**Background**

Hire companies rent machines to demolition contractors who clear out floors, walls and ceilings inside buildings. A person with a hand breaker stands under what he is bringing down. Our customers want a radio-controlled tracked demolition robot with a hydraulic breaker, which the operator drives from a safe distance. Hire machines get rough handling, different users every week and little care on site.

**Goals**

- Break at 3.4 m from the axis about which the arm slews, and at 4.0 m above the floor.
- Carry attachments of up to 160 kg at full reach on a level floor.
- Give blows of at least 140 J, at 1700 a minute or more.
- Set the chisel square to surfaces that lean up to 60° to either side.
- Break steadily for 3.5 hours with no outside supply, on a 30 °C day.
- Obey its console by radio at 80 m, and by cable at 15 m where radio is barred.
- Let the user check fluids and air filter each day without taking off a cover.

**Constraints**

- It passes a doorway 900 mm wide when ready to travel.
- It weighs no more than 1800 kg with its breaker, ready to work.
- It climbs site ramps of 20° under its own power.
- A stop button on the machine and one on the console each end all motion, and the arm must not sink.
- The electrical system is 12 V, to suit the hire yards' chargers and jump leads.
- The tools' hoses join by half-inch flat-face couplings to ISO 16028, which the customers' attachments already carry.
- It works in dust, water and falling rubble, in open or well-aired buildings.
- We expect to build 100 a year.

# The design

**Standing still with 160 kg at arm's length**

A hard case is the arm straight out to one side, where the machine is narrow. The attachment's centre then lies about 3.1 m from the slew axis. I estimate the arm itself at 210 kg and the rest of the machine at 1290 kg.

On its tracks the machine tips about a line 0.39 m from the middle. The rest holds 1290 × 0.39 = 500 kg m, while the attachment and arm pull with about 670. It falls over. Fixed feet wide enough to help would not pass the door.

So four legs fold down, with foot pins 676 mm from the middle. They hold 1290 × 0.676 = 870 kg m against about 560, and lift the tracks 62 mm clear. Straight ahead, with the slew axis 130 mm forward of the middle, it is 890 against about 600. Each leg's 60 mm cylinder gives 54 kN on a 65 mm lever, or 8.5 kN at the foot. Four lift 34 kN, against a weight of 16 kN.

**Three arm sections**

The arm needs about 2.5 m between its root and the tool. Two sections of 1275 mm would put the knee 2.0 m up with the first one upright, which is poor in low rooms. Sections of 640, 1110 and 800 mm keep it at 1.37 m.

The obvious place for the second arm's cylinder is on the first arm. At full reach the first joint would then need 7.5 kN m from its own cylinder, an 80/45 that pulls 65 kN on a 100 mm lever: 6.5 kN m. That fails. Pinned to the turret instead, the second cylinder also helps to lift the first arm.

| Joint, at full reach | Needs, kN m | Has at 19 MPa, kN m |
|---|---|---|
| First, own cylinder | 4.0 | 6.5 |
| Second | 5.7 | 13.3 |
| Third | 2.6 | 10.3 |
| Tool tilt | 0.9 | 4.3 on its mean lever |

The price is that the second cylinder spans two joints, so its stroke can't end the knee's opening. A block in the second arm meets a 60 mm thick tongue on the first arm's head. I estimate 15 kN m there at relief pressure. On a 108 mm lever that is 139 kN, or 116 MPa on a face of 60 × 20 mm. The arm cylinders' valves relieve at 21 MPa, so one that another drives back gives way.

**Boxes from plate**

At 100 a year, cut and welded plate beats cast arms, which need patterns for every section. The arms are S355 boxes with sides of 8 to 12 mm. The second cylinder can put at most 81 kN × 250 mm = 20 kN m into the second arm. Its section at the lift pins, about 130 cm³, sees some 155 MPa. A higher stress, an estimated 220 MPa with the knee on its stop, lies in the arm's root and is to be tested. S355 yields at about 355, but the welds' fatigue life under the breaker is still to be worked out.

The arm's joints have hardened 42CrMo4 pins of 40 and 30 mm in greased bronze bushes. At 81 kN, two bushes of 40 × 30 mm carry 34 MPa. A keeper or lock against a flat on each arm pin stops it turning, so the bushes take the wear.

**Slewing and leaning the tool**

A ring gear with a separate brake would waste less power, but a bought worm drive locks itself when the tool kicks sideways. Its motor gives 90 N m × 61 × 0.4 = 2.2 kN m. With the body 5° out of level, the stretched arm needs 7.9 × sin 5° = 0.7. Deck seat and turret table are milled after welding, with recesses that centre the drive.

Without a wrist the chisel would lean sideways only if the whole machine did. A bought helical actuator turns it 75° each way. The breaker, about 85 kg at 0.4 m, needs 0.33 kN m of its 0.9.

Lashing eyes flat against the ribs of the breaker's yoke would leave a gap only 12 mm high for a strap. So two short ones of 15 mm plate stand square to the ribs, between the breaker's bolts. Each leaves a way 40 mm wide and 30 mm high, or 22 mm over the bolts' heads.

**The breaker**

The piston weighs about 5.4 kg and strikes at 7.6 m/s: 5.4 × 7.6² / 2, or about 155 J. At 1900 blows a minute it takes 48 l/min at 12.5 MPa, or 10 kW. The body is one ductile-iron sand casting, since a welded one would need its oil galleries cut and sealed piece by piece. Liner, bush, thrust ring and valve are hardened and can be replaced.

**Power for half a shift**

Ten kilowatts for 3.5 hours is 35 kWh, some 230 kg of battery before losses. An 18.5 kW diesel weighs 88 kg and its fuel 15. It drives a load-sensing pump: 50 l/min at 19 MPa is 15.8 kW. The fuel tank holds 12.1 l in the hood's flank and feeds a 5.4 l cell in the tub.

One valve bank on the deck serves tracks, slew and legs. One in the turret serves arm, wrist and breaker, so the rotary union needs only four oil ways and a slip ring.

**Tracks and shell**

Each track drive gives 900 N m on a pitch radius of 115 mm, so both pull 15.7 kN. A 20° ramp asks for 5.5 kN. The tub and deck are 20 mm plate.

Hood and turret covers are vacuum-formed polycarbonate, 3 mm thick. Moulds for injection would never pay at this volume. The walls lean so that they leave the tool, and the vents are drilled or routed afterwards.

**Hoses, wires and stopping**

The arm's hoses slide through hoops and draw on loops in the turret, so the opening knee doesn't stretch them. The bought radio set reaches 100 m and brings a 20 m cable. Two driver boards measure the current that returns from each pair of valve coils. Either stop button drops a relay: the valves centre, the holding valves close and the engine's fuel is cut.

**Building and servicing it**

1. Weld tub, deck, legs and arms; press in bushes.
2. Fit the running gear, then lower oil tank, engine and fuel cell into the tub.
3. Bolt on the deck with slew drive and fuel tank, then set the cooler and deck valves on it.
4. Add the leg brackets, turret, arm from the root outward and breaker, then the turret's valves and covers.
5. Fit battery tray, deck cover and hood last, so that they come off first.

A sight glass shows the oil, the console shows the other levels, and the air filter's element comes out through a window in the hood.

**Check against the brief**

- Reach 3.4 m: met, 3.8 m. Height 4.0 m: met, 4.5 m.
- 160 kg at full reach: the arm cylinders have the force; tipping is to be tested, as are a single leg with the arm out over its corner and the tool linkage at the ends of its travel. That leg bears some 8.6 kN by the masses above, which puts 19 MPa on a holding valve rated at 21.
- 140 J at 1700 a minute: 155 J at 1900 worked out, to be tested.
- Lean of 60°: met, 75°.
- 3.5 hours: about 1.3 of the 17.5 l lies below the outlets; the rest at an estimated 4.3 l/h gives 3.8 hours, to be tested. If it burns over 4.6 l/h, the tank must grow.
- 30 °C day: oil estimated at 76 °C, with throttling from 80, and coolant at 105, with throttling from 108; to be tested. Should those 3 °C vanish, the radiator needs a larger core.
- Radio and cable: cable met, 20 m; radio rated at 100 m, to be tested indoors with the receiver under the deck cover.
- Daily checks: met, by sight glass, console and a 116 × 104 mm window for the filter's 98 mm cap.
- Doorway of 900 mm: met, 808 mm with the loose feet swung out.
- 1800 kg: 1635 kg estimated; to be added up part by part, with oil and fuel, and weighed.
- 20° ramp: the drives have the pull; balance with the arm drawn in is to be tested.
- Stops: met in the circuit; stopping time to be tested. Against sinking, the arm at full reach puts 12 MPa on holding valves set at 21; their leakage is to be tested.
- 12 V and ISO 16028: met.
- Dust, water and falling rubble: to be tested, above all on the 3 mm covers.
- 100 a year: the processes suit it; not costed.

Weak spots remain. The low tub leaves room for only 31 l of oil, less than a minute of pump flow, so the cooler carries the heat alone. The joints have no encoders, and the operator steers by eye. So nothing stops him from reaching out with the legs folded, or from folding them with the arm out, and either can tip the machine over. That protection is missed. Before release the controls must lock out both, which takes sensors on legs and arm, though the arm then can't shift the balance on a ramp. Still to be worked out are how far the arm may reach on the tracks at each slew angle, level and on a ramp, how a sensor tells a loaded foot from a leg in the air, and how the wires cross the joints. The model doesn't have these sensors yet. The diesel needs an aired building.

design.py (build123d, millimetres) builds the pieces and their assembly, and ends with product, the parts list, where each made piece names the folder of its shop programs. Its other words: bodies: what moves as one, the first standing still; joins: how the copies of a body hold; joints: a tree, each at 0 in the pose drawn; stops: copies that meet at the end of a range; loops: pins that close a linkage; couples: gears, screws, belts and cables; followers: pushed along until they touch; springs: their two ends; cables: drawn only; order: each copy with the way it comes from, and how far; show: about six seconds of the product at work; digs: goes into the ground; yearly: how many are made in a year; spec: the ratings, loads, sizes and flows of such a product; drives: what moves each axis; tools: tool points with their payload. Part 1 of 6:

FILE: design.py
"""Radio-controlled tracked demolition robot with a three-part arm, a tilting wrist and a hydraulic breaker."""

import math
from collections import defaultdict, namedtuple
from contextlib import contextmanager
from functools import cache

from build123d import *

# x runs forward, y to the machine's left, z up. It stands on its outriggers, with the tracks clear of the floor.

LOBE = "lobe"  # in an outline: an arc about this point, in place of a corner
PITCH = {3: 0.5, 4: 0.7, 5: 0.8, 6: 1, 8: 1.25, 10: 1.5, 12: 1.75, 14: 1.5, 16: 2, 20: 1.5, 22: 1.5, 24: 2}
PORT_PITCH = {10: 1, 14: 1.5, 16: 1.5, 20: 1.5, 24: 1.5, 36: 1.5}  # hydraulic ports to ISO 9974 and their plugs
CLEAR = {3: 3.4, 4: 4.5, 5: 5.5, 6: 6.6, 8: 9, 10: 11, 12: 13.5, 16: 17.5}
WELD_GAP = 0.4  # a plate's hole over the boss that is welded into it

GREASE_NIPPLE_D = 6  # thread, major diameter
GREASE_NIPPLE_DEEP = 5.5  # length of the thread
GREASE_NIPPLE_AF = 7  # hexagon, across flats
GREASE_NIPPLE_BODY = 3  # height of the hexagon
GREASE_NIPPLE_ANGLE = 0  # the head's lean from the thread's axis
GREASE_NIPPLE_Z = 3  # height at which the head's axis leaves the thread's
GREASE_NIPPLE_OUT = 0  # along the head's axis to its foot
GREASE_NIPPLE_HEAD = 6.5  # diameter of the head's bead, which the coupler grips
CORD, GROOVE_W, GROOVE_DEPTH = 3, 4, 2.5  # O-rings
U_CUP, WIPER, SHAFT_SEAL = (5, 7), (4, 5), (30, 47, 7)  # width and height of a section; bore, outside and width
LIP_PRESS, U_CUP_PLAY = 0.3, 0.4
TAPER_PLUG = {10: (8, 5), 16: (10, 8), 20: (10, 10), 24: (12, 12)}  # DIN 906: length, key
SCREW_PLUG = {14: (12, 19, 3, 6), 36: (16, 42, 5, 19)}  # DIN 908: length, collar, its height, key

# ---- Pins, bushes, bosses and hubs
PIN_PLAY, PIN_HEAD, PIN_RIM = 0.1, 5, 7
# A flat on each pin's head lies against a welded keeper, so that the pin stands and its bushes take the wear
PIN_FLAT, PIN_FLOAT, KEEPER, KEEPER_GAP = 2, 0.5, (8, 20), 0.3  # the flat's height over the shank; a pin is so much longer than its fork
PIN_SCREW, PIN_SCREW_L, PIN_TAP = 10, 20, 20
BUSH_WALL, BUSH_FLANGE, BUSH_PRESS = 4, 2.5, 0.08  # the bore is as it is sized after pressing
BUSH_L = {30: 25, 40: 30}
BOSS_D = {25: 56, 30: 56, 40: 70}
HUB_HALF = 44  # first arm, third arm and push link
FORK_IN, FORK_OUT = 47, 67  # what straddles those hubs
EYE_HALF, EAR_OUT = 24, 53  # a cylinder's eye; the bosses of the narrow arms

# ---- Tub and deck
TUB_X, TUB_Y, TUB_Z0, TUB_Z1 = 586, 234, 196, 450
TUB_T, TUB_END_T = 20, 20
RAIL_W, RAIL_T = 50, 20
DECK_BOLTS = [(x, s * (TUB_Y + RAIL_W / 2)) for x in (-556, -228, 30, 190, 360, 520) for s in (1, -1)]  # from below, over the tracks
DECK_T = 20
DECK_Z = TUB_Z1 + DECK_T
DECK_PLAN = [(-593, -381, 10), (334, -381, 10), (563, -307, 10), (563, 307, 10), (334, 381, 10), (-593, 381, 10)]
ENGINE_BAY = [(-572, -195, 20), (-160, -195, 20), (-160, 195, 20), (-572, 195, 60)]
DECK_WAY = [(-140, -150, 30), (-62, -150, 30), (-62, 150, 30), (-140, 150, 30)]  # for hoses and loom
DECK_VENT = [(-575, 312, 8), (-345, 312, 8), (-345, 366, 8), (-575, 366, 8)]  # for the cooler's air
SUMP_HOLE = (-410, 0, 80)  # under the engine's drain plug
RIM_T, RIM_KNEE, RIM_TOP, RIM_TUCK, RIM_END = 6, 499, 526, 11, 26
RIM_SLOTS = [s * y for y in (196, 218, 240, 262) for s in (1, -1)]
RIM_SLOT, RIM_WAY, RIM_WAYS = (8, 14), (70, 40), (-135, 135)
RIM_SCREWS = [(0, 8), (0, -6), (-284, -6), (284, -6)]  # in the front rim: across, and up from the middle of its lower face

HOOD_PLAN = [(-602, -390), (335, -390), (572, -314), (572, 314), (335, 390), (-602, 390)]
HOOD_Z0, HOOD_DECK, HOOD_TOP, HOOD_WALL, HOOD_R, DRAFT = 505, 592, 757, 3, 20, 3
HOOD_NOSE_X, HOOD_NOSE_SLOPE = 345, 12
HOOD_SCOOP_X, HOOD_SCOOP_R, HOOD_SCOOP_LEAN, HOOD_SCOOP_FOOT = 408, 612, 26, 35
HOOD_HOLE = 392
HOOD_SEAM = -70  # the hood lifts off backward and the deck cover slides off forward, with the turret in place
HOOD_FILLER_D = 100
HOOD_TOP_VENTS = [((-552, y), (-283, y), 20) for y in (321, 347)]  # over the cooler's duct
HOOD_SCREW_Z = 514
HOOD_SIDE_SCREWS = (-555, -375, -205, -25, 300)
HOOD_CHEEK_SCREWS, HOOD_FRONT_SCREWS, HOOD_REAR_SCREWS = (20,), (-245, -65, 65, 245), (-300, 0, 300)
SIDE_VENT_D, SIDE_VENT_X, SIDE_VENT_PITCH = 20, -560, 24  # rows of holes in the left side, from the rear
SIDE_VENT_ROWS = [(562 + 25 * k, 9 if k < 3 else 13) for k in range(7)]  # z, count
HOOD_WINDOW = (-255, 572, 180, 84)  # left side: x, z, length, height
REAR_WINDOW, FILTER_WINDOW = (631, 394, 164), (685, 116, 104)  # z, width, height; the air cleaner's element is drawn through the second
# A steel guard closes the rear window. Its slots are 8 wide and over 30 from the engine's belt, where ISO 13857 asks for 20
REAR_GUARD, REAR_GUARD_SCREWS = (208, 420, 2), [(z, y) for z in (-94, 94) for y in (-180, 0, 180)]
REAR_SLOT, REAR_SLOT_PITCH, REAR_SLOT_COUNT = (50, 8), (55, 11), (3, 35)
HOOD_DISC, HOOD_DISC_W, HOOD_DISC_OUT = 125, 16, 35  # the cutter of the windows, and how far its middle stays outside the wall
SCOOP_VENTS = [(a, z) for a in (17, 20, 23, 26) for z in (684, 660)]  # degrees round the scoop, z
SCOOP_VENT_D = 14
CABLE_ARM_X, CABLE_ARM_Z, CABLE_ARM_W, CABLE_ARM_H, CABLE_ARM_T = (-702, -372), 825, 56, 36, 4
CABLE_POST_X, CABLE_POST_D, CABLE_FOOT = -455, 40, (170, 100, 6)
CABLE_FOOT_HOLES = [(x, y) for x in (-70, 70) for y in (-38, 38)]
CABLE_BACKING = (210, 240, 6)  # spreads the arm's load under the hood
CABLE_CLAMP_X, CABLE_CLAMP, CABLE_CLAMP_HOLES = -545, (260, 56, 8), (-120, 120)

# ---- Tracks: 150 x 72 x 31
TRACK_Y, TRACK_W, TRACK_PITCH, TRACK_LINKS, TEETH = 315, 150, 72, 31, 10
WHEEL_Z, SPROCKET_X = 210, -375
TRACK_SPAN = (TRACK_LINKS - TEETH) * TRACK_PITCH / 2
IDLER_X = SPROCKET_X + TRACK_SPAN
TRACK_R_IN, TRACK_R_BACK, TRACK_R_OUT, GUIDE_H, GUIDE_Y, TRACK_WINDOW = 108, 130, 148, 18, (15, 33), (44, 22)
SPROCKET_T, SPROCKET_ROOT, SPROCKET_TIP = 20, TRACK_R_IN, 128
DRIVE_PILOT, DRIVE_PCD, DRIVE_BOLTS, DRIVE_FLANGE = 140, 157, 8, 176  # travel drive's standard face
DRIVE_PLATE_T, DRIVE_NOTCH = 12, 96
BEAM_X, BEAM_Z, BEAM_W, BEAM_T, BEAM_R = (-215, 400), (140, 290), 138, 8, 10
# The beam's nose stays inside the belt with the idler drawn right back, and the slot passes the idler and both rows of guide lugs
BEAM_NOSE, IDLER_SLOT = [(436, 240, 30), (436, 180, 30), (405, BEAM_Z[0], 10)], (251, 2 * GUIDE_Y[1] + 10, 35)  # the slot's start, width and corner radius
SKID_X, SKID_RAMP, SKID_END, SKID_T = (-200, 210), 50, 8, 20  # it carries the top run on its cores, between the lugs
ROLLER_X, ROLLER_Z, ROLLER_R, ROLLER_WAIST_R, IDLER_W = (-150, 35, 215), 148, 46, 27, 28
WHEEL_BUSH, SEAL_SEAT, AXLE_OIL_D = (20, 56, 10), 7.5, 4  # length, flange across and thick; the seal's recess; the axle's cross hole
BULKHEAD_T, BULKHEAD_Z, TENSIONER_Z, TENSIONER_SCREWS = 12, 180, 240, (-24, 24)
BEAM_RIB_X, BEAM_RIB_TOP, TENSIONER_WAY = 100, 270, 84  # a rib between the front rollers ties the beam's outer web to the inner
GREASE_VALVE_X, GREASE_VALVE_WAY = 135, 30  # for tensioning the track
YOKE_X, YOKE_IN, YOKE_T, YOKE_Z = 240, 36.5, 12, (180, 281)
IDLER_TRAVEL, TAKE_UP = 40, 30  # a new belt is tight with the ram 40 out; 30 more take up 60 of stretch and wear
SLIDEWAY_X, SLIDEWAY_W, SLIDEWAY_T, SIDE_GUIDE_Z = (290, 410), 25, 12, 249

# ---- Outriggers, in the plane of a leg: outward, up
LEG_X, LEG_W, LEG_T, LEG_R = 687, 124, 6, 8
LEG_PIVOT, LEG_FOOT, LEG_ANCHOR, LEG_HINGE = (266, 283), (676, 68), (243, 380), (134, 438)
LEG_BACK = ((486, 313), (746, 101))
LEG_SIDE = [(746, 84), (746, 30), (626, 30, 20), (*LEG_PIVOT, 55, LOBE), (325, 326, 30), (440, 318), (474, 299)]
LEG_BELLY = ((305, 207), (600, 50))
LEG_SLOT, LEG_HOOK = (412, 296, 44, 18), (600, 128)
LEG_BOSS_D, LEG_BOSS_L, FOOT_BOSS_L, LEG_HUB_D = 84, 20, 12, 54
LEG_FOLD, FOOT_SWING = 112, (-13, 8.5)
GUARD_T, GUARD_IN, GUARD_HUB_D = 4, 63, 22
GUARD_BACK = [(128, 469), (272, 453), (499, 305.5)]
GUARD_SIDE = [(128, 473), (273.5, 457), (501, 309), (499, 304), (445, 323), (316, 341, 10), (262, 410, 25), (150, 420), (112, 418, 6), (112, 475, 4)]
GUARD_LUG, SPRING_LUG, SPRING_LUG_R, SPRING_EYE = (166, 406), (175, 277), 7, 7  # a spring holds the guard down on its leg
GUARD_SPRING = (2.2, 20, 30, 108)  # wire, outside, coils, free length: 1.2 N/mm, 26 N with the leg down and 115 N folded
FOOT, FOOT_X, FOOT_LUG_IN, FOOT_LUG_T = (165, 144, 20), 692, 42, 12
BRACKET_IN, BRACKET_T, BRACKET_SPACER_T = 36, 15, 30
BRACKET_HALF = [(200, 246), (*LEG_PIVOT, 40, LOBE), (*LEG_ANCHOR, 40, LOBE), (170, 428, 10), (*LEG_HINGE, 21, LOBE), (116, 410, 10)]
ANCHOR_IN = 30  # the anchor's bosses are sunk in the bracket, so that the folded leg passes over the pin's head and cap
ANCHOR_OUT = ANCHOR_IN + FOOT_BOSS_L
BRACKET_BOLTS = [(y, z) for y in (-48, 48) for z in (300, 368)]
BRACKET_DOWELS, DOWEL = [(y, 334) for y in (-92, 92)], (20, 50)  # they carry the twist of one loaded leg
DOWEL_SLOT_W, DOWEL_SLOT_PLAY = DOWEL[0] + 0.05, 0.5  # in the spacer one dowel's hole is a slot toward the other, so that both go in
LEG_WAY = (95, 412)  # for the legs' hoses
GRILLE_Z, GRILLE, GRILLE_WINDOW = 334, (190, 132, 4), (134, 108)
GRILLE_SCREWS = [(y, z) for y in (-82, 82) for z in (-38, 38)]
GRILLE_SLOTS, MARKER_SCREWS = [18 * k for k in range(-2, 3)], (-52, 52)

# ---- Power unit and what else the hood hides
CRANK = (-188, 0, 365)  # the middle of the flywheel housing's face; the pulley has 18 to the tub's end
ENGINE_FEET, ENGINE_FOOT_Z, MOUNT = [(x, y) for x in (-310, -50) for y in (-155, 155)], -119, (50, 30)
BELL_D, BELL_PCD, BELL_BOLTS, PUMP_PLATE_T = 280, 256, 6, 12
BELL_BORE, PUMP_SPIGOT, COUPLING_D, REGISTER, REGISTER_PLAY = 230, 3, 164, 3, 0.05  # they centre pump and coupling on the crankshaft
PUMP_SPIGOT_D, SPIGOT_CHAMFER = BELL_BORE - REGISTER_PLAY, 0.8
SAE_A_PILOT, SAE_A_BOLTS = 82.55, 106.4  # SAE A two-bolt flange
OIL_TANK, OIL_TANK_X = (388, 424, 206), 379
# The fuel tank fills the hood's right flank with 12.1 l, and runs down into a cell of 5.4 l over the battery, from which the engine draws.
# That is four hours of steady breaking at 4.3 l/h, or a shift of mixed work
FUEL_TANK_Y, FUEL_TANK_W, FUEL_SIDE_IN = -280, 162, 2
FUEL_ROOF = [(-576, 631), (-371, 631), (-371, 709), (-258, 709), (-195, 580), (-40, 580)]  # the lid's underside; the air cleaner lies on its rear step
FUEL_CELL, FUEL_CELL_AT, CELL_FEET, CELL_FOOT_Z = (330, 146, 126), (15, -129, 308), (-100, 100), 395
TANK_T, TANK_LID_T, TANK_FOOT, TANK_FOOT_HOLES = 3, 6, (40, 120, 12), (-35, 35)
OIL_FEET, FUEL_FEET = (-140, 140), [(x, -300) for x in (-490, -130)]
FILTER_AT, FILLER_AT, STRAINER_AT, TANK_PORT, TANK_PORT_SCREWS = (30, 158), (30, -158), (30, 60), 56, (-39, 39)
CASE_DRAIN_AT, SIGHT_GLASS_AT, SIGHT_WAY = (-28, 117), (101, 177), 42  # in the oil tank's back, well under the oil's level, and in its left side
FUEL_FILLER_AT, FUEL_DRAIN_AT, FUEL_OUTLET, FUEL_VENT = (-313, -290), (-396, -336), (-177, 504), (-315, 688)
CELL_INLET, CELL_PICK_UP, CELL_DRAIN, DIP_TUBE, PICK_UP_WAY = (-42, 77), (-103, 9), (120, 0), 135, 108
DRAIN_BOSS_D, DRAIN_D, DRAIN_WAY, PORT_BOSS_D, PORT_D = 30, 14, 36, 36, 22
TANK_FLANGE, TANK_SEAL, FACE_GROOVE = (96, 12), 60, 2.4
BATTERY, BATTERY_AT, STRAP_HOLE, STRAP_T, BATTERY_FRAME_T = (250, 144, 97), (-18, -128), 149, 3, 12  # it lies on its side
TERMINALS, TERMINAL_Z, TERMINAL_H, MAIN_FUSE_T = (-90, 90), 72, 12, 8
BATTERY_HATCH, BATTERY_TRAY, HATCH_Y = (338, 186), (400, 218, 8), 11
TRAY_SCREWS = [(x, HATCH_Y + y) for x in (-186, 186) for y in (-70, 70)]
SILENCER_AT, SILENCER_FEET, TAILPIPE_X = (15, 150), [(x, 0) for x in (-150, 150)], 95
HEAT_SHIELD_AT, HEAT_SHIELD, HEAT_SHIELD_T = (-154, 82), (299, 128, 136), 3
# The fan blows 0.45 m3/s through the oil's core, 40 deep, and then the radiator's, 56 deep, and out by 0.048 m2 of vents. In steady
# breaking on a 30 deg C day the air comes from the bay at 38; 9.2 kW of the oil warm it to 56, and 14 kW of the coolant to 84.
# With cores that are 0.48 and 0.56 effective, the oil enters at 76 and the coolant at 105, under a cap of 0.9 bar
COOLER_AT, COOLER, COOLER_Z, FAN_D, COOLER_FEET = (-422, 214), (312, 96, 261), 16, 250, [(-140, -15), (171, 22)]
COOLER_INLET = (54, 46)  # y and z in its front end, where a tee joins the returns of turret and deck valves
DUCT_STEP = (82, 99, 152)  # where the duct steps round the service panel
AIR_CLEANER_AT, AIR_CLEANER_AXIS = (-476, -226), (-66, 40)  # its foot, and the canister from there
SECTION_W, VALVE_END = 38, 35
DECK_VALVE_AT, DECK_VALVE_N, ARM_VALVE_AT, ARM_VALVE_N = (165, -301), 7, (0, -185), 6
CONTROL_BOX, CONTROL_BOX_EARS = (200, 130, 44), [(x, 0) for x in (-111, 111)]
DECK_BOX_AT, ARM_BOX_AT = (470, 0), (-10, 190)
BOARD, BOARD_HOLES, BOARD_Z = (170, 110, 1.6), [(x, y) for x in (-80, 0, 80) for y in (-50, 50)], 9
GLAND_X, GLAND_Z, PLUG_Y = 45, 29, -32
LID_SCREWS = [(x, y) for x in (-93, 93) for y in (-58, 58)]
FUSE_BOX_AT, RECEIVER_AT, UNIT_EARS = (10, 322), (215, 322), [(x, 0) for x in (-72, 72)]
PANEL_Y, PANEL_T, PANEL_TOP, PANEL_FEET = 355, 3, 612, [(x, -30) for x in (-26, 26)]
PANEL_PARTS = {"Stop button": (0, 588), "Key switch": (52, 588), "Pressure gauge": (-52, 588), "Battery isolator": (52, 549), "Console socket": (0, 549), "Jump post": (-52, 549)}  # the button stands 8 proud of the hood

# ---- Slew
SLEW_X, SLEW_POSE = 130, -12
SEAT_D, SEAT_BORE, SEAT_T = 380, 164, 10
SEAT_EARS = [(0, y) for y in (192, -192)]  # for the fixture
SLEW_FOOT_D, SLEW_WHEEL_D, SLEW_RECESS, SLEW_PLAY, TABLE_BOSS_D = 364, 314, 5, 0.1, 216  # both faces are milled after welding, and centre the drive
SLEW_H, SLEW_BOLTS, SLEW_PCD_LOW, SLEW_PCD_TOP, SLEW_RATIO = 108, 16, 198, 280, 61
# The fixed ring is bolted from above. Slewing brings a plugged hole in the turret's table over each bolt in turn, for the torque key
SLEW_RING_H, KEY_HOLE_ANGLE, KEY_HOLE_D = 80, 125, 20
WORM_Y, WORM_Z, WORM_X = 205, 54, 150
UNION_D, UNION_SQUARE, UNION_SCREWS = 100, 64, [(x, y) for x in (-45, 45) for y in (-45, 45)]
SLEW_Z = DECK_Z + SEAT_T

# ---- Turret: x forward of the slew axis
TABLE_D, TABLE_T = 380, 20
TABLE_Z = SLEW_Z + SLEW_H + TABLE_T
ROOT, REAR_ANCHOR, FRONT_ANCHOR = (132, 725), (-74, 708), (320, 702)
CHEEK_T, CHEEK_WAY = 12, ((-5, 660), (75, 660), 64)
CHEEK = [(-160, TABLE_Z), (172, TABLE_Z), (182, 630, 40), (*FRONT_ANCHOR, 35, LOBE), (222, 744, 60), (*ROOT, 58, LOBE), (20, 746, 80), (*REAR_ANCHOR, 46, LOBE)]
BELT_Z, COVER_TOP, COVER_FALL, COVER_RISE, COVER_IN, COVER_R = 693, 906, 2.5, 5, 90, 22
COVER_ROLL = 17  # the inner edges roll over toward a wall so far inside the trim line
COVER_REAR, COVER_SIDE, COVER_CORNER = -218, 286, 85
COVER_CONE_X, COVER_CONE_R, COVER_LEAN, COVER_BLEND = -10, 374, 12.5, 110
LOUVRE_Z, LOUVRE_H, LOUVRE_FACING = (768, 788, 808, 828), 14, 34
LOUVRE_SPAN, LOUVRE_SKEW, COVER_DISC, COVER_DISC_OUT = (26, 40), 0.5, 80, 14  # degrees round the cone; the cutter
COVER_SCREW_X, COVER_SCREW_Z = (-78, 160), 718
COVER_FRONT_SCREW, COVER_CORNER_SCREW, COVER_TAB_W = 18, 130, 20  # degrees round the cone and round the rear corner
SKIRT_LEAN, SKIRT_R, SKIRT_SEAM, SKIRT_HOLE, SKIRT_NOSE_X = 30, 12, 132, 326, 120
SKIRT_SCREWS = [(150, y) for y in (-95, 95)]
SEAM_SCREW_Z, SEAM_SCREW_APART, SKIRT_STRAP_T = 664, 26, 6
POSTS, POST_D, POST_SPIGOT = [(93, 149), (5, 175), (-82, 154)], 20, 14  # the spigot stands on the table, through the skirt
SHELF_Z, SHELF_T, SHELF_LIP = 690, 8, 50
SHELF_PLAN = [(176, 262), (-180, 262, 60), (-180, 106, 6), (240, 106, 20), (255, 180, 20)]
SHELF_LIP_X, RISER = (-105, 176), (16, 10)
LAMP_AT, LAMP_POST_H = (216, 146), 60

ARM_T, ARM1_T, ARM2_T, FLANGE_T, FLANGE_R = 8, 10, 12, 8, 10
ARM1_IN, NARROW_IN = 30, 33
ARM1, ARM1_POSE, ARM1_EAR = 640, 131.5, (671, 80)
ARM1_SIDE = [(0, 0, 50, LOBE), (170, -74, 100), (500, -74, 100), (ARM1, 0, 48, LOBE), (*ARM1_EAR, 38, LOBE), (560, 46, 40)]
TONGUE_TAIL = 520  # the flanges end on the knee's tongue
ARM1_FRONT, ARM1_BACK = [(45, -53.5), (170, -71), (TONGUE_TAIL - 60, -71), (TONGUE_TAIL, -65)], [(45, 44), (TONGUE_TAIL, 42)]
ARM1_HOOP = (335, -12)
ARM2, ARM2_POSE, ARM2_LIFT, ARM2_ANCHOR = 1110, 42.4, (238, -75), (436, -95)
ARM2_SIDE = [(0, 0, 50, LOBE), (130, -68, 150), (*ARM2_LIFT, 42, LOBE), (340, -118, 120), (*ARM2_ANCHOR, 44, LOBE), (515, -48, 60), (ARM2, 0, 48, LOBE), (300, 46, 300)]
ARM2_TOP, ARM2_BOTTOM = [(134, 45.5), (300, 43), (1035, 44.5)], [(128, -23), (440, -23), (540, -45), (930, -45)]
# The second cylinder spans two joints, so its stroke can't end the knee's opening: a block in the second arm meets a tongue on the
# first arm's head. The tongue fills the head, and is welded to both sides, both flanges and the hub. The second cylinder's own relief gives
# 15 kN m on a lever of 108: 116 MPa on the faces, 150 in the tongue, 120 in its seams and 220 in the second arm's root
KNEE_STOP, TONGUE_W = 60, 2 * ARM1_IN
STOP_BLOCK = (98, 160, 30)  # from, to and thickness; it lies on the bottom plate
STOP_Z = ARM2_BOTTOM[0][1] + FLANGE_T + STOP_BLOCK[2]
KNEE_TONGUE = [(40, -36), (94, STOP_Z, 4), (118, STOP_Z), (118, STOP_Z + 20, 14), (96, STOP_Z + 38, 30), (30, 48)]  # its nose, as the second arm sees it at the stop
ARM2_HOOP = (365, -22)
FIN, FIN_Y, FIN_T = ((298, 184, 3), 302, 495), -38, 6
COUPLING_X, COUPLING_Y, COUPLING_Z = 745, 84, (24, -20, -62)
SHIELD_X, SHIELD_H, SHIELD_W, SHIELD_T, SHIELD_POSTS = (675, 945), 46, 196, 4, (715, 895)
DUST_CAP_DROP, DUST_CAP_NECKS = 100, (24, 115)
ARM3, ARM3_POSE, ARM3_EAR, ARM3_ANCHOR, ARM3_ROCKER = 800, -21.7, (149, -151), (14, 97), (686, -5)
ARM3_SIDE = [(0, 0, 48, LOBE), (*ARM3_EAR, 38, LOBE), (284, -60, 170), (ARM3, 0, 45, LOBE), (132, 52, 110), (*ARM3_ANCHOR, 40, LOBE)]
ARM3_TOP, ARM3_BOTTOM = [(55, 49), (755, 42.5)], [(190, -60), (755, -43.5)]
NIPPLE_WAY = 26  # for the grease gun
HOOP_D, HOOP_SPAN, HOOP_OUT, HOOP_R = 10, 92, 52, 22
ROCKER, ROCKER_EYE, ROCKER_T = 264, (180, 51), 12
ROCKER_SIDE = [(0, 0, 40, LOBE), (125, 42, 125), (ROCKER, 0, 40, LOBE), (*ROCKER_EYE, 42, LOBE), (75, 88, 150)]
LINK, LINK_WEB = 192, (36, 60)

# Cylinders: bore, rod, tube, pin, half widths of the eyes, closed length, stroke, pin to tube, rod's pin to the closed gland,
# length of floor and gland, and the blocks of the holding valve on the tube. Closed, each is 205 or more longer than its stroke.
SIDE_VALVE = [(20, 50, -44, -26), (49, 77, -46, 4)]  # spans in y and z
HOLDING_VALVE_L = 70
Ram = namedtuple("Ram", "bore rod tube pin base_eye rod_eye closed stroke neck nose floor gland valve_x valve")
ARM1_RAM = Ram(80, 45, 92, 30, EYE_HALF, EYE_HALF, 528, 323, 34, 90, 10, 35, 50, [(-22, 22, -76, -36)])
ARM2_RAM = Ram(70, 40, 80, 30, EYE_HALF, EYE_HALF, 590, 385, 42, 42, 16, 60, 136, SIDE_VALVE)
ARM3_RAM = Ram(70, 40, 80, 30, EYE_HALF, EYE_HALF, 525, 320, 32, 42, 20, 60, 150, [(-b, -a, *z) for a, b, *z in SIDE_VALVE])
TOOL_RAM = Ram(63, 35, 73, 30, EYE_HALF, EYE_HALF, 533, 297, 100, 50, 10, 36, 0, [])  # its valve lies in the long neck
LEG_RAM = Ram(60, 35, 70, 25, ANCHOR_IN - 1, 41, 370, 165, 34, 40, 20, 60, 50, [(-22, 22, 26, 66)])
# Their sliding guards: width, and height of the back over the cylinder's axis
SLEEVE_T, SLEEVE_R, SLEEVE_BELOW = 2, 2, 24
INNER_SLEEVE, OUTER_SLEEVE, LOW_INNER_SLEEVE, LOW_OUTER_SLEEVE = (86, 48), (92, 57), (86, 45), (92, 48)
Guard = namedtuple("Guard", "on_barrel on_rod barrel_span rod_span barrel_screws rod_screws")
ARM2_GUARD = Guard(INNER_SLEEVE, OUTER_SLEEVE, (44, 500), (78, 525), (58, 300), (92, 192))  # at full stroke the halves overlap by 50
ARM3_GUARD = Guard(INNER_SLEEVE, OUTER_SLEEVE, (36, 445), (48, 450), (50, 260), (62, 140))  # by 50
TOOL_GUARD = Guard(LOW_OUTER_SLEEVE, LOW_INNER_SLEEVE, (48, 440), (44, 429), (62, 90), (58, 86))  # by 39
TONGUE_T, GUARD_PAD = 6, (20, 24)
GUARD_OPENING_Z, GUARD_OPENING_D, GUARD_SLOT, GUARD_HOLE = -25, 28, (-167, -115), -287  # in the sides of the tool's rod guard

# ---- Hitch, wrist and breaker: from the third arm's last pin, forward and up along the chisel
TOOL_POSE, TOOL_AXIS, HITCH_EYE = 1.5, 86, (178, -46)
HITCH_Z, HITCH_PLATE, HITCH_IN, HITCH_OUT = -110, (260, 236, 20), 70, 90
HITCH_CHEEK = [(-42, HITCH_Z), (68, HITCH_Z), (68, -90, 8), (104, -90, 8), (104, HITCH_Z), (208, HITCH_Z), (*HITCH_EYE, 41, LOBE), (95, -12, 80), (0, 0, 47, LOBE)]
HITCH_BOLTS = [(x, y) for x in (-105, 0, 105) for y in (-102, 102)]
LOCK_T, LOCK_AT, LOCK_FLAT, LOCK_FLAT_L = 8, (78, -52), 16, 9.5
WRIST_Z, WRIST_D, WRIST_HALF, WRIST_TOP_T, WRIST_PCD, WRIST_BOLTS = -245, 146, 117, 18, 88, 10
WRIST_X, WRIST_END_D = -8, 116
SHIM_T, WRIST_PILOT, WRIST_PILOT_IN = 2, 44, 10  # the shims are picked to suit the yoke as welded; a bush centres each cheek
YOKE_CHEEK_T, YOKE_DROP, YOKE_PLATE_T, YOKE_RIB_Y = 15, 126, 12, 48
YOKE_RIB, RIB_RELIEF = (60, 10), (90, 12)
LASHING_EYE, LASHING_EYE_X = (54, 44, 14), 65.5  # out from the rib, height and web; midway between two of the breaker's bolts
YOKE_CHEEK = [(-86, -YOKE_DROP), (86, -YOKE_DROP), (84, -80, 40), (0, 0, 78, LOBE), (-84, -80, 40)]
YOKE_PLAN = [(-255, -130, 12), (136, -130, 12), (136, 130, 12), (-255, 130, 12)]
YOKE_WINDOW = [(-235, -108, 15), (-146, -108, 15), (-146, 108, 15), (-235, 108, 15)]
BREAKER_Z = WRIST_Z - YOKE_DROP - YOKE_PLATE_T
BREAKER_L, BREAKER_FLANGE, CAST_DRAFT = 575, (240, 210, 22), 1.5
BREAKER_BOLTS = [(x, y) for x in (-98, -33, 33, 98) for y in (-86, 86)]
TRUNK = [(-18, -90, 97, 72, 54), (-34, -80, 90, 62, 46), (-225, -84, 87, 59, 46), (-330, -72, 63, 54, 26), (-440, -64, 51, 52, 14)]  # z, back, front, half width, front corner
NOSE, NOSE_Z = (-57, 55, 58), -433
RETAINER_LUG = [(-50, -430), (-102, -446, 10), (-102, -512, 10), (-50, -548)]
PORT_PAD = [(-88, -106, 8), (28, -106, 8), (28, -146, 12), (-22, -186, 25), (-88, -160, 20)]
PORT_PAD_Y, PORT_BLOCK_T, PORT_SCREWS, PORT_X, PORT_FLAT = 64, 24, [(-64, -134), (-33, -166), (10, -127)], -32, (36, 2)
OIL_WAY, OIL_WAY_D, PORT_SEAL = (PORT_X, -141), 12, 14  # amid the three screws, with an O-ring round it
VALVE_AT, VALVE_BOSS = (61, -124), (25, 76)
ACCUMULATOR_Z, ACCUMULATOR_X, ELBOW_RISE = -146, -104, 18
ACCUMULATOR_SPOT, ACCUMULATOR_SEAL, VALVE_SPOT = (56, 2), 26, (44, 2)  # spot faces, and the O-ring in the first
CORE_D, SEAT, TOOL_BUSH_IN, THRUST_RING_L = 72, 80, 100, 50
LEAD_IN, LEAD_IN_ANGLE = 3, 20  # at the seat's mouth, which is so 1.2 wider than the O-rings on liner and back head
NOSE_SEAT_L = TOOL_BUSH_IN + THRUST_RING_L
CHISEL_D, CHISEL_TIP, CHISEL_POINT = 45, -897, 72
# The chisel hangs on its retainer; the work pushes it up against the thrust ring, where the piston strikes it
STRIKE_Z, THRUST_Z, CHISEL_TRAVEL, CHISEL_HEAD_D, CHISEL_HEAD_R = -385, -438, 30, 36, 1.5
TOOL_BUSH_D, TOOL_BUSH_OUT = 68, 44
NOSE_NIPPLE_Z = -562
RETAINER_Z, RETAINER_Y, RETAINER_D, LOCK_X = -495, 23, 18, -74
BUSH_PIN, LOCK_PIN = (-29, -513), (10, 90)  # y and z of the pin that keeps the bush in while the chisel is changed
# The striking mechanism. The supply presses on the land's 243 mm2 from below at all times. The spool opens the
# 616 mm2 over the land to the return, and the piston rises; after 32 mm its neck lets the supply into the pilot groove, which
# throws the spool, and the supply on top brakes the piston at 46 mm and drives it down. 6 mm before the blow the neck opens the
# pilot groove to the drain, and the spool goes back. 48 l/min at 12.5 MPa give 1900 blows a minute of 7.6 m/s, or 155 J.
PISTON_D, PISTON_STEMS, PISTON_TOP, PISTON_LAND, PISTON_PLAY = 53, (45, 50), -12, (-125, -160), 0.06
PISTON_STROKE, PISTON_ROOM, OVERTRAVEL, CUSHION, THROTTLE_D = 46, 50, 27, 22, 1.8
NECK_D, NECK_L, PILOT_TRAVEL, PILOT_LEAD, PILOT_W, DRAIN_W = 46, 40, 32, 6, 12, 6
LINER_ROOF, LINER_STEP = PISTON_LAND[0] + PISTON_ROOM, PISTON_LAND[1] - OVERTRAVEL
NECK_TOP = LINER_STEP - PILOT_TRAVEL
DRAIN_TOP = NECK_TOP - NECK_L + PILOT_LEAD
LINER_TOP, LINER_SHOULDER, LINER_FOOT, LINER_TAIL_D, SEAT_PLAY = -70, -278, -310, 68, 0.04
RECESS_D, WORK_RECESS, SUPPLY_RECESS = 58, (LINER_ROOF, LINER_ROOF - 12), (LINER_STEP + CUSHION + 10, LINER_STEP + CUSHION)
LINER_WAISTS, LINER_RINGS, LINER_SEAL_Z, LINER_WIPER_Z = [(LINER_TOP, -96), (-112, -190), (-208, -230), (-249, -263)], (-104, -198, -240, -272), -290, -302
LINER_PORTS = [(sum(WORK_RECESS) / 2, 10, 6), (sum(SUPPLY_RECESS) / 2, 9, 6), (LINER_STEP + 1.5, THROTTLE_D, 2), (NECK_TOP - 4, 6, 2), (DRAIN_TOP - DRAIN_W / 2, 6, 2)]  # z, d, count
BACK_HEAD_FLANGE, BACK_HEAD_DOME, BACK_HEAD_PCD, BACK_HEAD_TURN, BREATHER_Z = (120, 12), (64, 46), 102, 17, 32
BACK_HEAD_RINGS, BACK_HEAD_WAIST, BACK_HEAD_DRAIN_Z, BACK_HEAD_SEAL_Z = (-32, -64), (-40, -58), -56, -42
# Five galleries are cast round the liner, so that its rings pass the ports untouched; ears on them meet the drilled ways
GALLERIES = {"return": (-44, -56), "work": (-76, -92), "supply": (-136, -180), "pilot": (-214, -226), "drain": (-251, -261)}
GALLERY_D, GALLERY_RAMP, EAR_W = 83, 5, 15
SUPPLY_EARS = [((26, -28), (52, -38), -136, -152), ((44, -35), (52, -38), -130, -136)]  # out from the gallery, and up to the valve
WAYS = [  # drilled down from the flange, and plugged there: place, foot, plug's thread, the galleries that it opens into
    ((60, -13), VALVE_AT[1], 16, ["work"]),  # to the valve's middle port
    ((58, 11), VALVE_AT[1], 16, ["return"]),  # to the valve's return port
    ((44, 38), -220, 20, ["pilot"]),  # past the spool's collar
    ((-34, 45), OIL_WAY[1] - 6, 16, ["return"]),  # to the left port block
    ((-58, -30), -258, 24, ["return", "drain"]),
]
# The valve lies across the front of the liner; its z is 0 on the face of the guide, and points to the left.
# The supply on 60 mm2 holds the spool on the return side; the pilot on 126 mm2 throws it, and a bleed hole then keeps it over.
VALVE_D, VALVE_WAIST_D, VALVE_PLUG_D, SLEEVE_FOOT, GUIDE_L, GUIDE_SPIGOT = 32, 26, 36, -96, 22, (26, 7)
VALVE_END_PLAY = 0.5  # under the sleeve's foot, so that the plug seats on its collar; the supply holds sleeve and guide against the plug
SPOOL_DS, SPOOL_NECK_D, SPOOL_BORE, SPOOL_PLAY, SPOOL_TRAVEL = (18, 22, 20), 13, 8, 0.03, 10  # tail, collar and lands
SPOOL_TAIL, SPOOL_COLLAR, SPOOL_FOOT, BLEED = 18, (-5, -12), -78, (8, 1)
VALVE_PORTS, VALVE_PORT_D, VALVE_OPENING = (-27.5, -50, -72.5), 7, 5.5  # return, work and supply
VALVE_WAISTS, SLEEVE_PLAY = [(-0.5, -6), (-17.5, -33), (-44, -56), (-66.5, -93)], 0.02  # the lands between them seal by their fit, to 0.05 l/min each
SLEEVE_PORTS = [(-2.5, 4, 4), (-20, 3, 2), *((z, VALVE_PORT_D, 6) for z in VALVE_PORTS), (-90.5, 4, 4)]  # first the pilot and the collar's vent


# ================================================================ Sketches and features that many pieces share


def outline(points):
    """A closed sketch. (x, y) is a corner, (x, y, r) a rounded corner, (x, y, r, LOBE) an arc about that point."""
    if sum(a[0] * b[1] - a[1] * b[0] for a, b in zip(points, [*points[1:], points[0]])) < 0:
        points = points[::-1]
    runs = []
    for a, b in zip(points, [*points[1:], points[0]]):
        ra, rb = (p[2] if len(p) == 4 else 0 for p in (a, b))
        heading = math.atan2(b[1] - a[1], b[0] - a[0]) + math.asin((ra - rb) / math.dist(a[:2], b[:2]))
        along = Vector(math.cos(heading), math.sin(heading))
        out = Vector(along.Y, -along.X)
        runs.append([Vector(a[:2]) + out * ra, Vector(b[:2]) + out * rb, along])
    arcs = []
    for before, after, p in zip([runs[-1], *runs], runs, points):
        if len(p) == 3:
            back = p[2] * math.tan(math.radians(before[2].get_angle(after[2])) / 2)
            before[1], after[0] = before[1] - before[2] * back, after[0] + after[2] * back
        if len(p) > 2:
            arcs.append(Edge.make_tangent_arc(before[1], before[2], after[0]))
    return Face(Wire([*(Edge.make_line(a, b) for a, b, _ in runs), *arcs]))


def oblong(length, width, r=0, at=(0, 0)):
    """The corners of a rectangle about a point."""
    corners = [(at[0] + sx * length / 2, at[1] + sy * width / 2) for sx, sy in ((-1, -1), (1, -1), (1, 1), (-1, 1))]
    return [(*c, r) if r else c for c in corners]


def both_sides(half):
    """An outline that is symmetric about x = 0."""
    return [*half, *[(-p[0], *p[1:]) for p in half[::-1]]]


def polar(r, degrees, at=(0, 0)):
    return at[0] + r * math.cos(math.radians(degrees)), at[1] + r * math.sin(math.radians(degrees))


def bolt_circle(pcd, count):
    return [polar(pcd / 2, 360 * (k + 0.5) / count) for k in range(count)]


def sized(points, d, at=(0, 0)):
    return [(at[0] + x, at[1] + y, d) for x, y in points]


def boss_hole(at, pin_d):
    return (*at, BOSS_D[pin_d] + WELD_GAP)


def plate(points, t, holes=(), windows=()):
    """A flat piece on z = 0: its outline or diameter, round holes (x, y, d) and windows."""
    with BuildPart() as part:
        with BuildSketch():
            if isinstance(points, list):
                add(outline(points))
            else:
                Circle(points / 2)
            for x, y, d in holes:
                with Locations((x, y)):
                    Circle(d / 2, mode=Mode.SUBTRACT)
            for window in windows:
                add(outline(window), mode=Mode.SUBTRACT)
        extrude(amount=t)
    return part.part


def slot(a, b, width):
    return [(*a, width / 2, LOBE), (*b, width / 2, LOBE)]


def bent_section(path, t, r):
    """The section of a strip whose one face follows the path, with the metal on its left; r is the inside radius."""
    ways = [(Vector(b) - Vector(a)).normalized() for a, b in zip(path, path[1:])]
    near, far = [], []
    for p, before, after in zip(path, [ways[0], *ways], [*ways, ways[-1]]):
        q = Vector(p) + Vector(-before.Y - after.Y, before.X + after.X) * (t / (1 + before.dot(after)))
        turn = before.cross(after).Z
        near.append((*p, r + t * (turn > 0)) if abs(turn) > 1e-6 else p)
        far.append((q.X, q.Y, r + t * (turn < 0)) if abs(turn) > 1e-6 else (q.X, q.Y))
    return outline(near + far[::-1])


def strip(path, t, r, width, holes=()):
    """A folded strip: the path lies in x and z, and the width is centred on y = 0."""
    with BuildPart() as part:
        extrude(Plane.XZ * bent_section(path, t, r), amount=width / 2, both=True)
        if holes:
            add(list(holes), mode=Mode.SUBTRACT)
    return part.part


def channel(span, width, t, r, flange, holes=()):
    """A folded channel along x with its back on z = 0. flange: its depth, or its outline in x and z."""
    knee = -(r + t)
    points = flange if isinstance(flange, list) else [(span[1], -flange, 5), (span[0], -flange, 5)]
    with BuildPart() as part:
        back = [(width / 2, knee - 1), (width / 2, 0), (-width / 2, 0), (-width / 2, knee - 1)]
        extrude(Plane.YZ.offset(span[0]) * bent_section(back, t, r), amount=span[1] - span[0], dir=(1, 0, 0))
        for y in (width / 2 - t, -width / 2):
            side = outline([(span[0], knee - 1), (span[0], knee), (span[1], knee), (span[1], knee - 1), *points])
            extrude(Plane.XZ.offset(-y) * side, amount=t, dir=(0, 1, 0))
        if holes:
            add(list(holes), mode=Mode.SUBTRACT)
    return part.part


def left_half(piece):  # a channel that is too deep for the brake is two angles, welded down the middle
    with BuildPart() as part:
        add(piece)
        split(bisect_by=Plane.ZX, keep=Keep.TOP)
    return part.part


def mirrored(piece):
    with BuildPart() as part:
        add(mirror(piece, Plane.XZ, mode=Mode.PRIVATE))
    return part.part


def turned(profile, holes=()):
    """A round piece about z, from its half section (radius, z)."""
    with BuildPart() as part:
        revolve(Plane.XZ * outline(profile), axis=Axis.Z)
        if holes:
            add(list(holes), mode=Mode.SUBTRACT)
    return part.part


def sleeve_profile(d, bore, z0, z1, c=0.8):
    """A tube with all four edges chamfered."""
    r, b = d / 2, bore / 2
    return [(b + c, z0), (r - c, z0), (r, z0 + c), (r, z1 - c), (r - c, z1), (b + c, z1), (b, z1 - c), (b, z0 + c)]


def round_bar(a, b, d):
    a, b = Vector(a), Vector(b)
    return Solid.make_cylinder(d / 2, (b - a).length, Plane(a, z_dir=b - a))


def block(x0, x1, y0, y1, z0, z1, r=0):
    box = Solid.make_box(x1 - x0, y1 - y0, z1 - z0, Plane((x0, y0, z0)))
    return box.fillet(r, box.edges().filter_by(Axis.Z)) if r else box


def hexagon(af, z0, z1):
    return Solid.extrude(outline([polar(af / math.sqrt(3), 60 * k) for k in range(6)]).moved(Location((0, 0, z0))), (0, 0, z1 - z0))


def down(points, d, z0, z1):
    """Holes along z: (from, to, d)."""
    return [((x, y, z0), (x, y, z1), d) for x, y in points]


def bores(holes):
    return [round_bar(*hole) for hole in holes]


def drilled(at, way, d, depth):
    """A blind hole that ends in the drill's point."""
    profile = [(0, -1), (d / 2, -1), (d / 2, depth), (0, depth + 0.3 * d)]
    return Solid.revolve(Plane.XZ * outline(profile), 360, Axis.Z).moved(Plane(at, z_dir=way).location)


Drilling = namedtuple("Drilling", "mouth way d depth thread thread_depth pitch", defaults=(0, 0, 0))


def drillings(holes):
    threads = [round_bar(Vector(h.mouth) - Vector(h.way), Vector(h.mouth) + Vector(h.way) * h.thread_depth, h.thread) for h in holes if h.thread]
    return [drilled(*h[:4]) for h in holes] + threads


def port(mouth, way, thread, depth, thread_depth):
    """A hole with a hydraulic fitting's fine thread."""
    return Drilling(mouth, way, thread - PORT_PITCH[thread], depth, thread, thread_depth, PORT_PITCH[thread])


def unit(solids, holes=(), then=()):
    """The outside of a bought unit."""
    with BuildPart() as part:
        add(list(solids))
        if holes:
            add(list(holes), mode=Mode.SUBTRACT)
        if then:
            add(list(then))
    return part.part


def creases(solid, keep=lambda middle: True):
    """The edges at which two faces meet at an angle."""
    found = []
    for edge in solid.edges():
        faces = [f for f in solid.faces() if any(edge.is_same(e) for e in f.edges())]
        if len(faces) == 2 and keep(edge @ 0.5) and faces[0].normal_at(edge @ 0.5).get_angle(faces[1].normal_at(edge @ 0.5)) > 3:
            found.append(edge)
    return found


def slope(degrees):
    return math.tan(math.radians(degrees))


def heading(a, b):
    return math.degrees(math.atan2(b[1] - a[1], b[0] - a[0]))


def carried(origin, degrees, p):
    """Where a link's point p lies, with the link's root at origin."""
    return polar(p[1], degrees + 90, polar(p[0], degrees, origin))


def seen_from(origin, degrees, p):
    """The point p in the coordinates of a link whose root is at origin."""
    return (*carried((0, 0), -degrees, (p[0] - origin[0], p[1] - origin[1])), *p[2:])


# ================================================================ Standard parts

HEADS = {  # across, high, key
    "ISO4017": {6: (10, 4, 0), 8: (13, 5.3, 0), 10: (16, 6.4, 0), 12: (18, 7.5, 0), 16: (24, 10, 0)},
    "ISO4762": {3: (5.5, 3, 2.5), 4: (7, 4, 3), 6: (10, 6, 5), 8: (13, 8, 6), 10: (16, 10, 8), 12: (18, 12, 10), 16: (24, 16, 14)},
    "ISO7380": {6: (10.5, 3.3, 4), 8: (14, 4.4, 5), 10: (17.5, 5.5, 6)},
}
NUTS = {6: (10, 5.2, 7), 12: (18, 10.8, 14.4)}  # ISO 7040: across flats, hexagon, whole height
WASHER = (6.4, 12, 1.6)  # ISO 7089 M6

@cache
def make_screw(standard, d, length):
    across, high, key = HEADS[standard][d]
    with BuildPart() as part:
        add(round_bar((0, 0, 0), (0, 0, -length), d))
        if standard == "ISO4017":
            add(hexagon(across, 0, high))
        else:
            top = across * (0.24 if standard == "ISO7380" else 0.45)
            shoulder = high * (0.25 if standard == "ISO7380" else 0.9)
            revolve(Plane.XZ * outline([(0, 0), (across / 2, 0), (across / 2, shoulder), (top, high), (0, high)]), axis=Axis.Z)
            add(hexagon(key * 0.99, high * 0.45, high), mode=Mode.SUBTRACT)
    return part.part


@cache
def make_nut(d):
    af, metal, high = NUTS[d]
    return unit([hexagon(af, 0, metal), round_bar((0, 0, metal), (0, 0, high), 0.9 * af)], [round_bar((0, 0, 0), (0, 0, high), d)])


def make_dowel():
    r, length = DOWEL[0] / 2, DOWEL[1]
    return turned([(0, 0), (r - 2, 0), (r, 2), (r, length - 2), (r - 2, length), (0, length)])


def make_washer():
    return plate(WASHER[1], WASHER[2], [(0, 0, WASHER[0])])


def make_grease_nipple():
    lean = math.radians(GREASE_NIPPLE_ANGLE)
    along = (math.sin(lean), 0, math.cos(lean))
    with BuildPart() as nipple:
        Cylinder(GREASE_NIPPLE_D / 2, GREASE_NIPPLE_DEEP, align=(Align.CENTER, Align.CENTER, Align.MAX))
        chamfer(nipple.edges().group_by(Axis.Z)[0], 0.6)
        with BuildSketch():
            RegularPolygon(GREASE_NIPPLE_AF / 2, 6, major_radius=False, rotation=30)  # a flat faces +x
        extrude(amount=GREASE_NIPPLE_BODY)
        with BuildSketch(Plane(origin=(0, 0, GREASE_NIPPLE_Z), x_dir=(along[2], 0, -along[0]), z_dir=(0, -1, 0))):  # half the head
            f = GREASE_NIPPLE_OUT
            Polygon((0, 0), (3, 0), (3, f), (2.45, f + 1.4), (2.45, f + 2.8), (GREASE_NIPPLE_HEAD / 2, f + 3.8), (GREASE_NIPPLE_HEAD / 2, f + 4.9), (1.6, f + 7.5), (0, f + 7.5), align=None)
        revolve(axis=Axis((0, 0, GREASE_NIPPLE_Z), along))
        with Locations(Plane(origin=(0, 0, GREASE_NIPPLE_Z), x_dir=(along[2], 0, -along[0]), z_dir=along).offset(GREASE_NIPPLE_OUT + 7.5)):
            Cylinder(1, 1, mode=Mode.SUBTRACT)
            with Locations((0, 0, -0.9)):
                Sphere(0.9)  # the ball that closes it
        with Locations((0, 0, -GREASE_NIPPLE_DEEP)):
            Cylinder(1.25, GREASE_NIPPLE_DEEP + GREASE_NIPPLE_Z, align=(Align.CENTER, Align.CENTER, Align.MIN), mode=Mode.SUBTRACT)
    return nipple.part


def make_nipple_cap():
    """Its lip snaps behind the nipple's bead."""
    foot, bead, top = GREASE_NIPPLE_Z + 1.5, GREASE_NIPPLE_HEAD / 2 + 0.1, GREASE_NIPPLE_Z + 7.6
    return turned([(0, top + 1.4), (4, top + 1.4), (5, top), (5, foot), (2.7, foot), (2.7, foot + 1.2), (bead, foot + 2), (bead, top), (0, top)])


@cache
def make_o_ring(bore):
    with BuildPart() as part:
        Torus((bore + CORD) / 2, CORD / 2)
    return part.part


def make_u_cup(rod):
    """It stands on its heel; the lips are drawn a little into the stem and the groove's floor."""
    r, (w, h) = rod / 2, U_CUP
    inner = [(r + 1.5, h), (r + 0.6, h), (r - LIP_PRESS, h - 1.3), (r + 0.3, 0)]
    return turned([(r + w / 2, h - 3), *inner, *((2 * r + w - x, z) for x, z in inner[::-1])])


def make_wiper():
    r, (w, h) = PISTON_STEMS[1] / 2, WIPER
    return turned([(r - LIP_PRESS, 0), (r + 1.5, 1.5), (r + 2, 0), (r + w, 0), (r + w, h), (r + 0.6, h)])


def make_shaft_seal():
    """The dust lip lies at z = 0, the oil's side above; lips and rubber jacket are drawn a little into what they press on."""
    r, out, w = SHAFT_SEAL[0] / 2 - LIP_PRESS, SHAFT_SEAL[1] / 2 + 0.1, SHAFT_SEAL[2]
    return turned([(r, 0.4), (r + 1.5, 0), (out, 0), (out, w), (out - 2.2, w), (out - 2.2, 2), (r + 2.5, 2), (r + 2.5, w - 0.4), (r + 1.6, w - 0.4), (r, w - 2), (r + 1.3, 1.6)])


def make_taper_plug(d):
    length, key = TAPER_PLUG[d]
    return unit([round_bar((0, 0, -length), (0, 0, 0), d)], [hexagon(key, -length / 2, 0)])


def make_screw_plug(d):
    length, collar, high, key = SCREW_PLUG[d]
    return unit([round_bar((0, 0, -length), (0, 0, 0), d), round_bar((0, 0, 0), (0, 0, high), collar)], [hexagon(key, -length / 3, high)])


# ================================================================ Pins, bushes, bosses and hubs


def pin(d, fork, screw=PIN_SCREW, cuts=()):
    """A headed pin: the head lies under z = 0, and the far end is tapped for the cap's screw."""
    r, head, length = (d - PIN_PLAY) / 2, d / 2 + min(PIN_RIM, d / 3), fork + PIN_FLOAT
    profile = [(0, -PIN_HEAD), (head - 1.5, -PIN_HEAD), (head, 1.5 - PIN_HEAD), (head, 0), (r, 0), (r, length - 2), (r - 1, length), (0, length)]
    return turned(profile, [round_bar((0, 0, length), (0, 0, length - PIN_TAP), screw), drilled((0, 0, length), (0, 0, -1), screw - PITCH[screw], PIN_TAP + 5), *cuts])


def kept_pin(d, fork, holes=()):
    """With the flat for its keeper on +x."""
    return pin(d, fork, cuts=[block(d / 2 + PIN_FLAT, d, -d, d, -PIN_HEAD, 0), *drillings(holes)])


def oil_ways(fork):
    """Down an axle from its head, and out between the wheel's bushes."""
    return [port((0, 0, -PIN_HEAD), (0, 0, 1), 10, PIN_HEAD + fork / 2 + AXLE_OIL_D, 11), Drilling((0, 15, fork / 2), (0, -1, 0), AXLE_OIL_D, 14)]


def cap(d, screw=PIN_SCREW):
    r = d / 2 + min(PIN_RIM, d / 3)
    return turned([(CLEAR[screw] / 2, 0), (r, 0), (r, PIN_HEAD - 1.5), (r - 1.5, PIN_HEAD), (CLEAR[screw] / 2, PIN_HEAD)])


def bush(d):
    """A flanged bush: the flange stands on z = 0."""
    r, b, length = d / 2 + BUSH_WALL + BUSH_PRESS / 2, d / 2, BUSH_L[d]
    return turned([(b + 0.5, -length), (r - 0.5, -length), (r, 1.5 - length), (r, 0), (b + 10, 0), (b + 10, BUSH_FLANGE), (b + 0.8, BUSH_FLANGE), (b, BUSH_FLANGE - 0.8), (b, 0.5 - length)])


def boss(pin_d, length, d=None):
    return turned(sleeve_profile(d or BOSS_D[pin_d], pin_d, 0, length))


def hub(pin_d, half, d=None):
    """A tube for two bushes, with a tapped hole for the grease nipple on +x."""
    d = d or BOSS_D[pin_d]
    return turned(sleeve_profile(d, pin_d + 2 * BUSH_WALL, -half, half), [round_bar((0, 0, 0), (d, 0, 0), 6)])


def make_main_pin():
    return kept_pin(40, 2 * FORK_OUT)


def make_hitch_pin():
    """The flat at its tip keys it to the lock."""
    tip = 2 * HITCH_OUT + LOCK_T + PIN_FLOAT
    return pin(40, 2 * HITCH_OUT + LOCK_T, cuts=[block(LOCK_FLAT, 40, -20, 20, tip - LOCK_FLAT_L, tip)])


def make_hitch_link_pin():
    return kept_pin(30, 2 * HITCH_OUT)


def make_link_pin():
    return kept_pin(30, 2 * FORK_OUT)


def make_ear_pin():
    return kept_pin(30, 2 * EAR_OUT)


def make_leg_pin():
    return kept_pin(30, LEG_W - 2 * LEG_T + 2 * LEG_BOSS_L)


def make_foot_pin():
    return kept_pin(25, LEG_W - 2 * LEG_T + 2 * FOOT_BOSS_L)


def make_anchor_pin():
    return kept_pin(25, 2 * ANCHOR_OUT)


def make_guard_pin():
    return pin(12, 2 * (GUARD_IN + GUARD_T), 6)


ROLLER_OIL, IDLER_OIL = oil_ways(BEAM_W), oil_ways(2 * (YOKE_IN + YOKE_T))


def make_roller_axle(holes=ROLLER_OIL):
    return kept_pin(30, BEAM_W, holes)


def make_idler_axle(holes=IDLER_OIL):
    return kept_pin(30, 2 * (YOKE_IN + YOKE_T), holes)


def make_pin_keeper():
    return plate(oblong(*KEEPER), PIN_HEAD)


def make_large_cap():
    return cap(40)


def make_pin_cap():
    return cap(30)


def make_small_cap():
    return cap(12, 6)


def make_large_bush():
    return bush(40)


def make_small_bush():
    return bush(30)


def make_wheel_bush():
    """Its flange takes the side thrust and houses the shaft seal."""
    (length, flange_d, t), r, b, seat = WHEEL_BUSH, 15 + BUSH_WALL + BUSH_PRESS / 2, 15, SHAFT_SEAL[1] / 2
    outside = [(b + 0.5, -length), (r - 0.5, -length), (r, 1.5 - length), (r, 0), (flange_d / 2, 0), (flange_d / 2, t)]
    return turned([*outside, (seat + 0.5, t), (seat, t - 0.5), (seat, t - SEAL_SEAT), (b + 0.5, t - SEAL_SEAT), (b, t - SEAL_SEAT - 0.5), (b, 0.5 - length)])


def make_main_boss():
    return boss(40, FORK_OUT - FORK_IN)


def make_link_boss():
    return boss(30, FORK_OUT - FORK_IN)


def make_cylinder_boss():
    return boss(30, FORK_OUT - EYE_HALF - 0.5)


def make_ear_boss():
    return boss(30, EAR_OUT - EYE_HALF - 0.5)


def make_leg_boss():
    return boss(30, LEG_BOSS_L, LEG_BOSS_D)


def make_foot_boss():
    return boss(25, FOOT_BOSS_L)


def make_main_hub():
    return hub(40, HUB_HALF)


def make_link_hub():
    return hub(30, HUB_HALF)


LEG_HUB_HALF = LEG_W / 2 - LEG_T - 3


def make_leg_hub():
    return hub(30, LEG_HUB_HALF, LEG_HUB_D)


def make_guard_hub():
    return turned(sleeve_profile(GUARD_HUB_D, 12.25, 0.5 - GUARD_IN, GUARD_IN - 0.5, 0.5))


# ================================================================ Tub and deck

FLOOR_Z = TUB_Z0 + TUB_T
MOUNT_PLACES = [(CRANK[0] + x, y) for x, y in ENGINE_FEET]
OIL_TANK_SCREWS = [(OIL_TANK_X + x, y) for x in OIL_FEET for y in TANK_FOOT_HOLES]
FUEL_TANK_SCREWS = [(x + along, y) for x, y in FUEL_FEET for along in TANK_FOOT_HOLES]
FUEL_CELL_SCREWS = [(FUEL_CELL_AT[0] + x + along, CELL_FOOT_Z) for x in CELL_FEET for along in TANK_FOOT_HOLES]
OIL_TANK_Z = FLOOR_Z + TANK_FOOT[2]
STRAP_SCREWS = [(x, 0) for x in (-STRAP_HOLE, STRAP_HOLE)]


def valve_feet(sections):
    return [(s * (sections * SECTION_W + VALVE_END) / 2, y) for s in (-1, 1) for y in (-14, 14)]


def make_belly_plate():
    notch = [(SPROCKET_X - DRIVE_NOTCH, TUB_Y), (SPROCKET_X - DRIVE_NOTCH, 170, 10), (SPROCKET_X + DRIVE_NOTCH, 170, 10), (SPROCKET_X + DRIVE_NOTCH, TUB_Y)]
    left = [(-TUB_X, TUB_Y), *notch, (TUB_X, TUB_Y)]
    holes = sized(MOUNT_PLACES, CLEAR[10]) + sized(OIL_TANK_SCREWS, CLEAR[10]) + sized(SILENCER_FEET, 8, SILENCER_AT)
    holes += sized(TRAY_SCREWS, 10, BATTERY_AT) + [(SILENCER_AT[0] + TAILPIPE_X, SILENCER_AT[1], 44), SUMP_HOLE, (OIL_TANK_X, 0, DRAIN_WAY)]
    hatch = oblong(*BATTERY_HATCH, 10, (BATTERY_AT[0], BATTERY_AT[1] + HATCH_Y))
    return plate(left + [(p[0], -p[1], *p[2:]) for p in left[::-1]], TUB_T, holes, [hatch])


def tub_side(holes):
    a, b, top = SPROCKET_X - DRIVE_NOTCH, SPROCKET_X + DRIVE_NOTCH, WHEEL_Z + DRIVE_NOTCH
    return plate([(-TUB_X, FLOOR_Z), (a, FLOOR_Z), (a, top, 80), (b, top, 80), (b, FLOOR_Z), (TUB_X, FLOOR_Z), (TUB_X, TUB_Z1), (-TUB_X, TUB_Z1)], TUB_T, holes)


def make_left_tub_side():
    return tub_side(sized([SIGHT_GLASS_AT], SIGHT_WAY, (OIL_TANK_X, OIL_TANK_Z)))


def make_right_tub_side():
    return tub_side(sized(FUEL_CELL_SCREWS, CLEAR[10]))


def make_tub_end():
    return plate(both_sides([(TUB_Y, TUB_Z0), (TUB_Y, TUB_Z1), (LEG_WAY[0], TUB_Z1), (*LEG_WAY, 15)]), TUB_END_T, sized(BRACKET_BOLTS, 16) + sized(BRACKET_DOWELS, DOWEL[0]))


def make_deck_rail():
    return plate(oblong(2 * TUB_X, RAIL_W), RAIL_T, [(x, 0, CLEAR[12]) for x, y in DECK_BOLTS if y > 0])
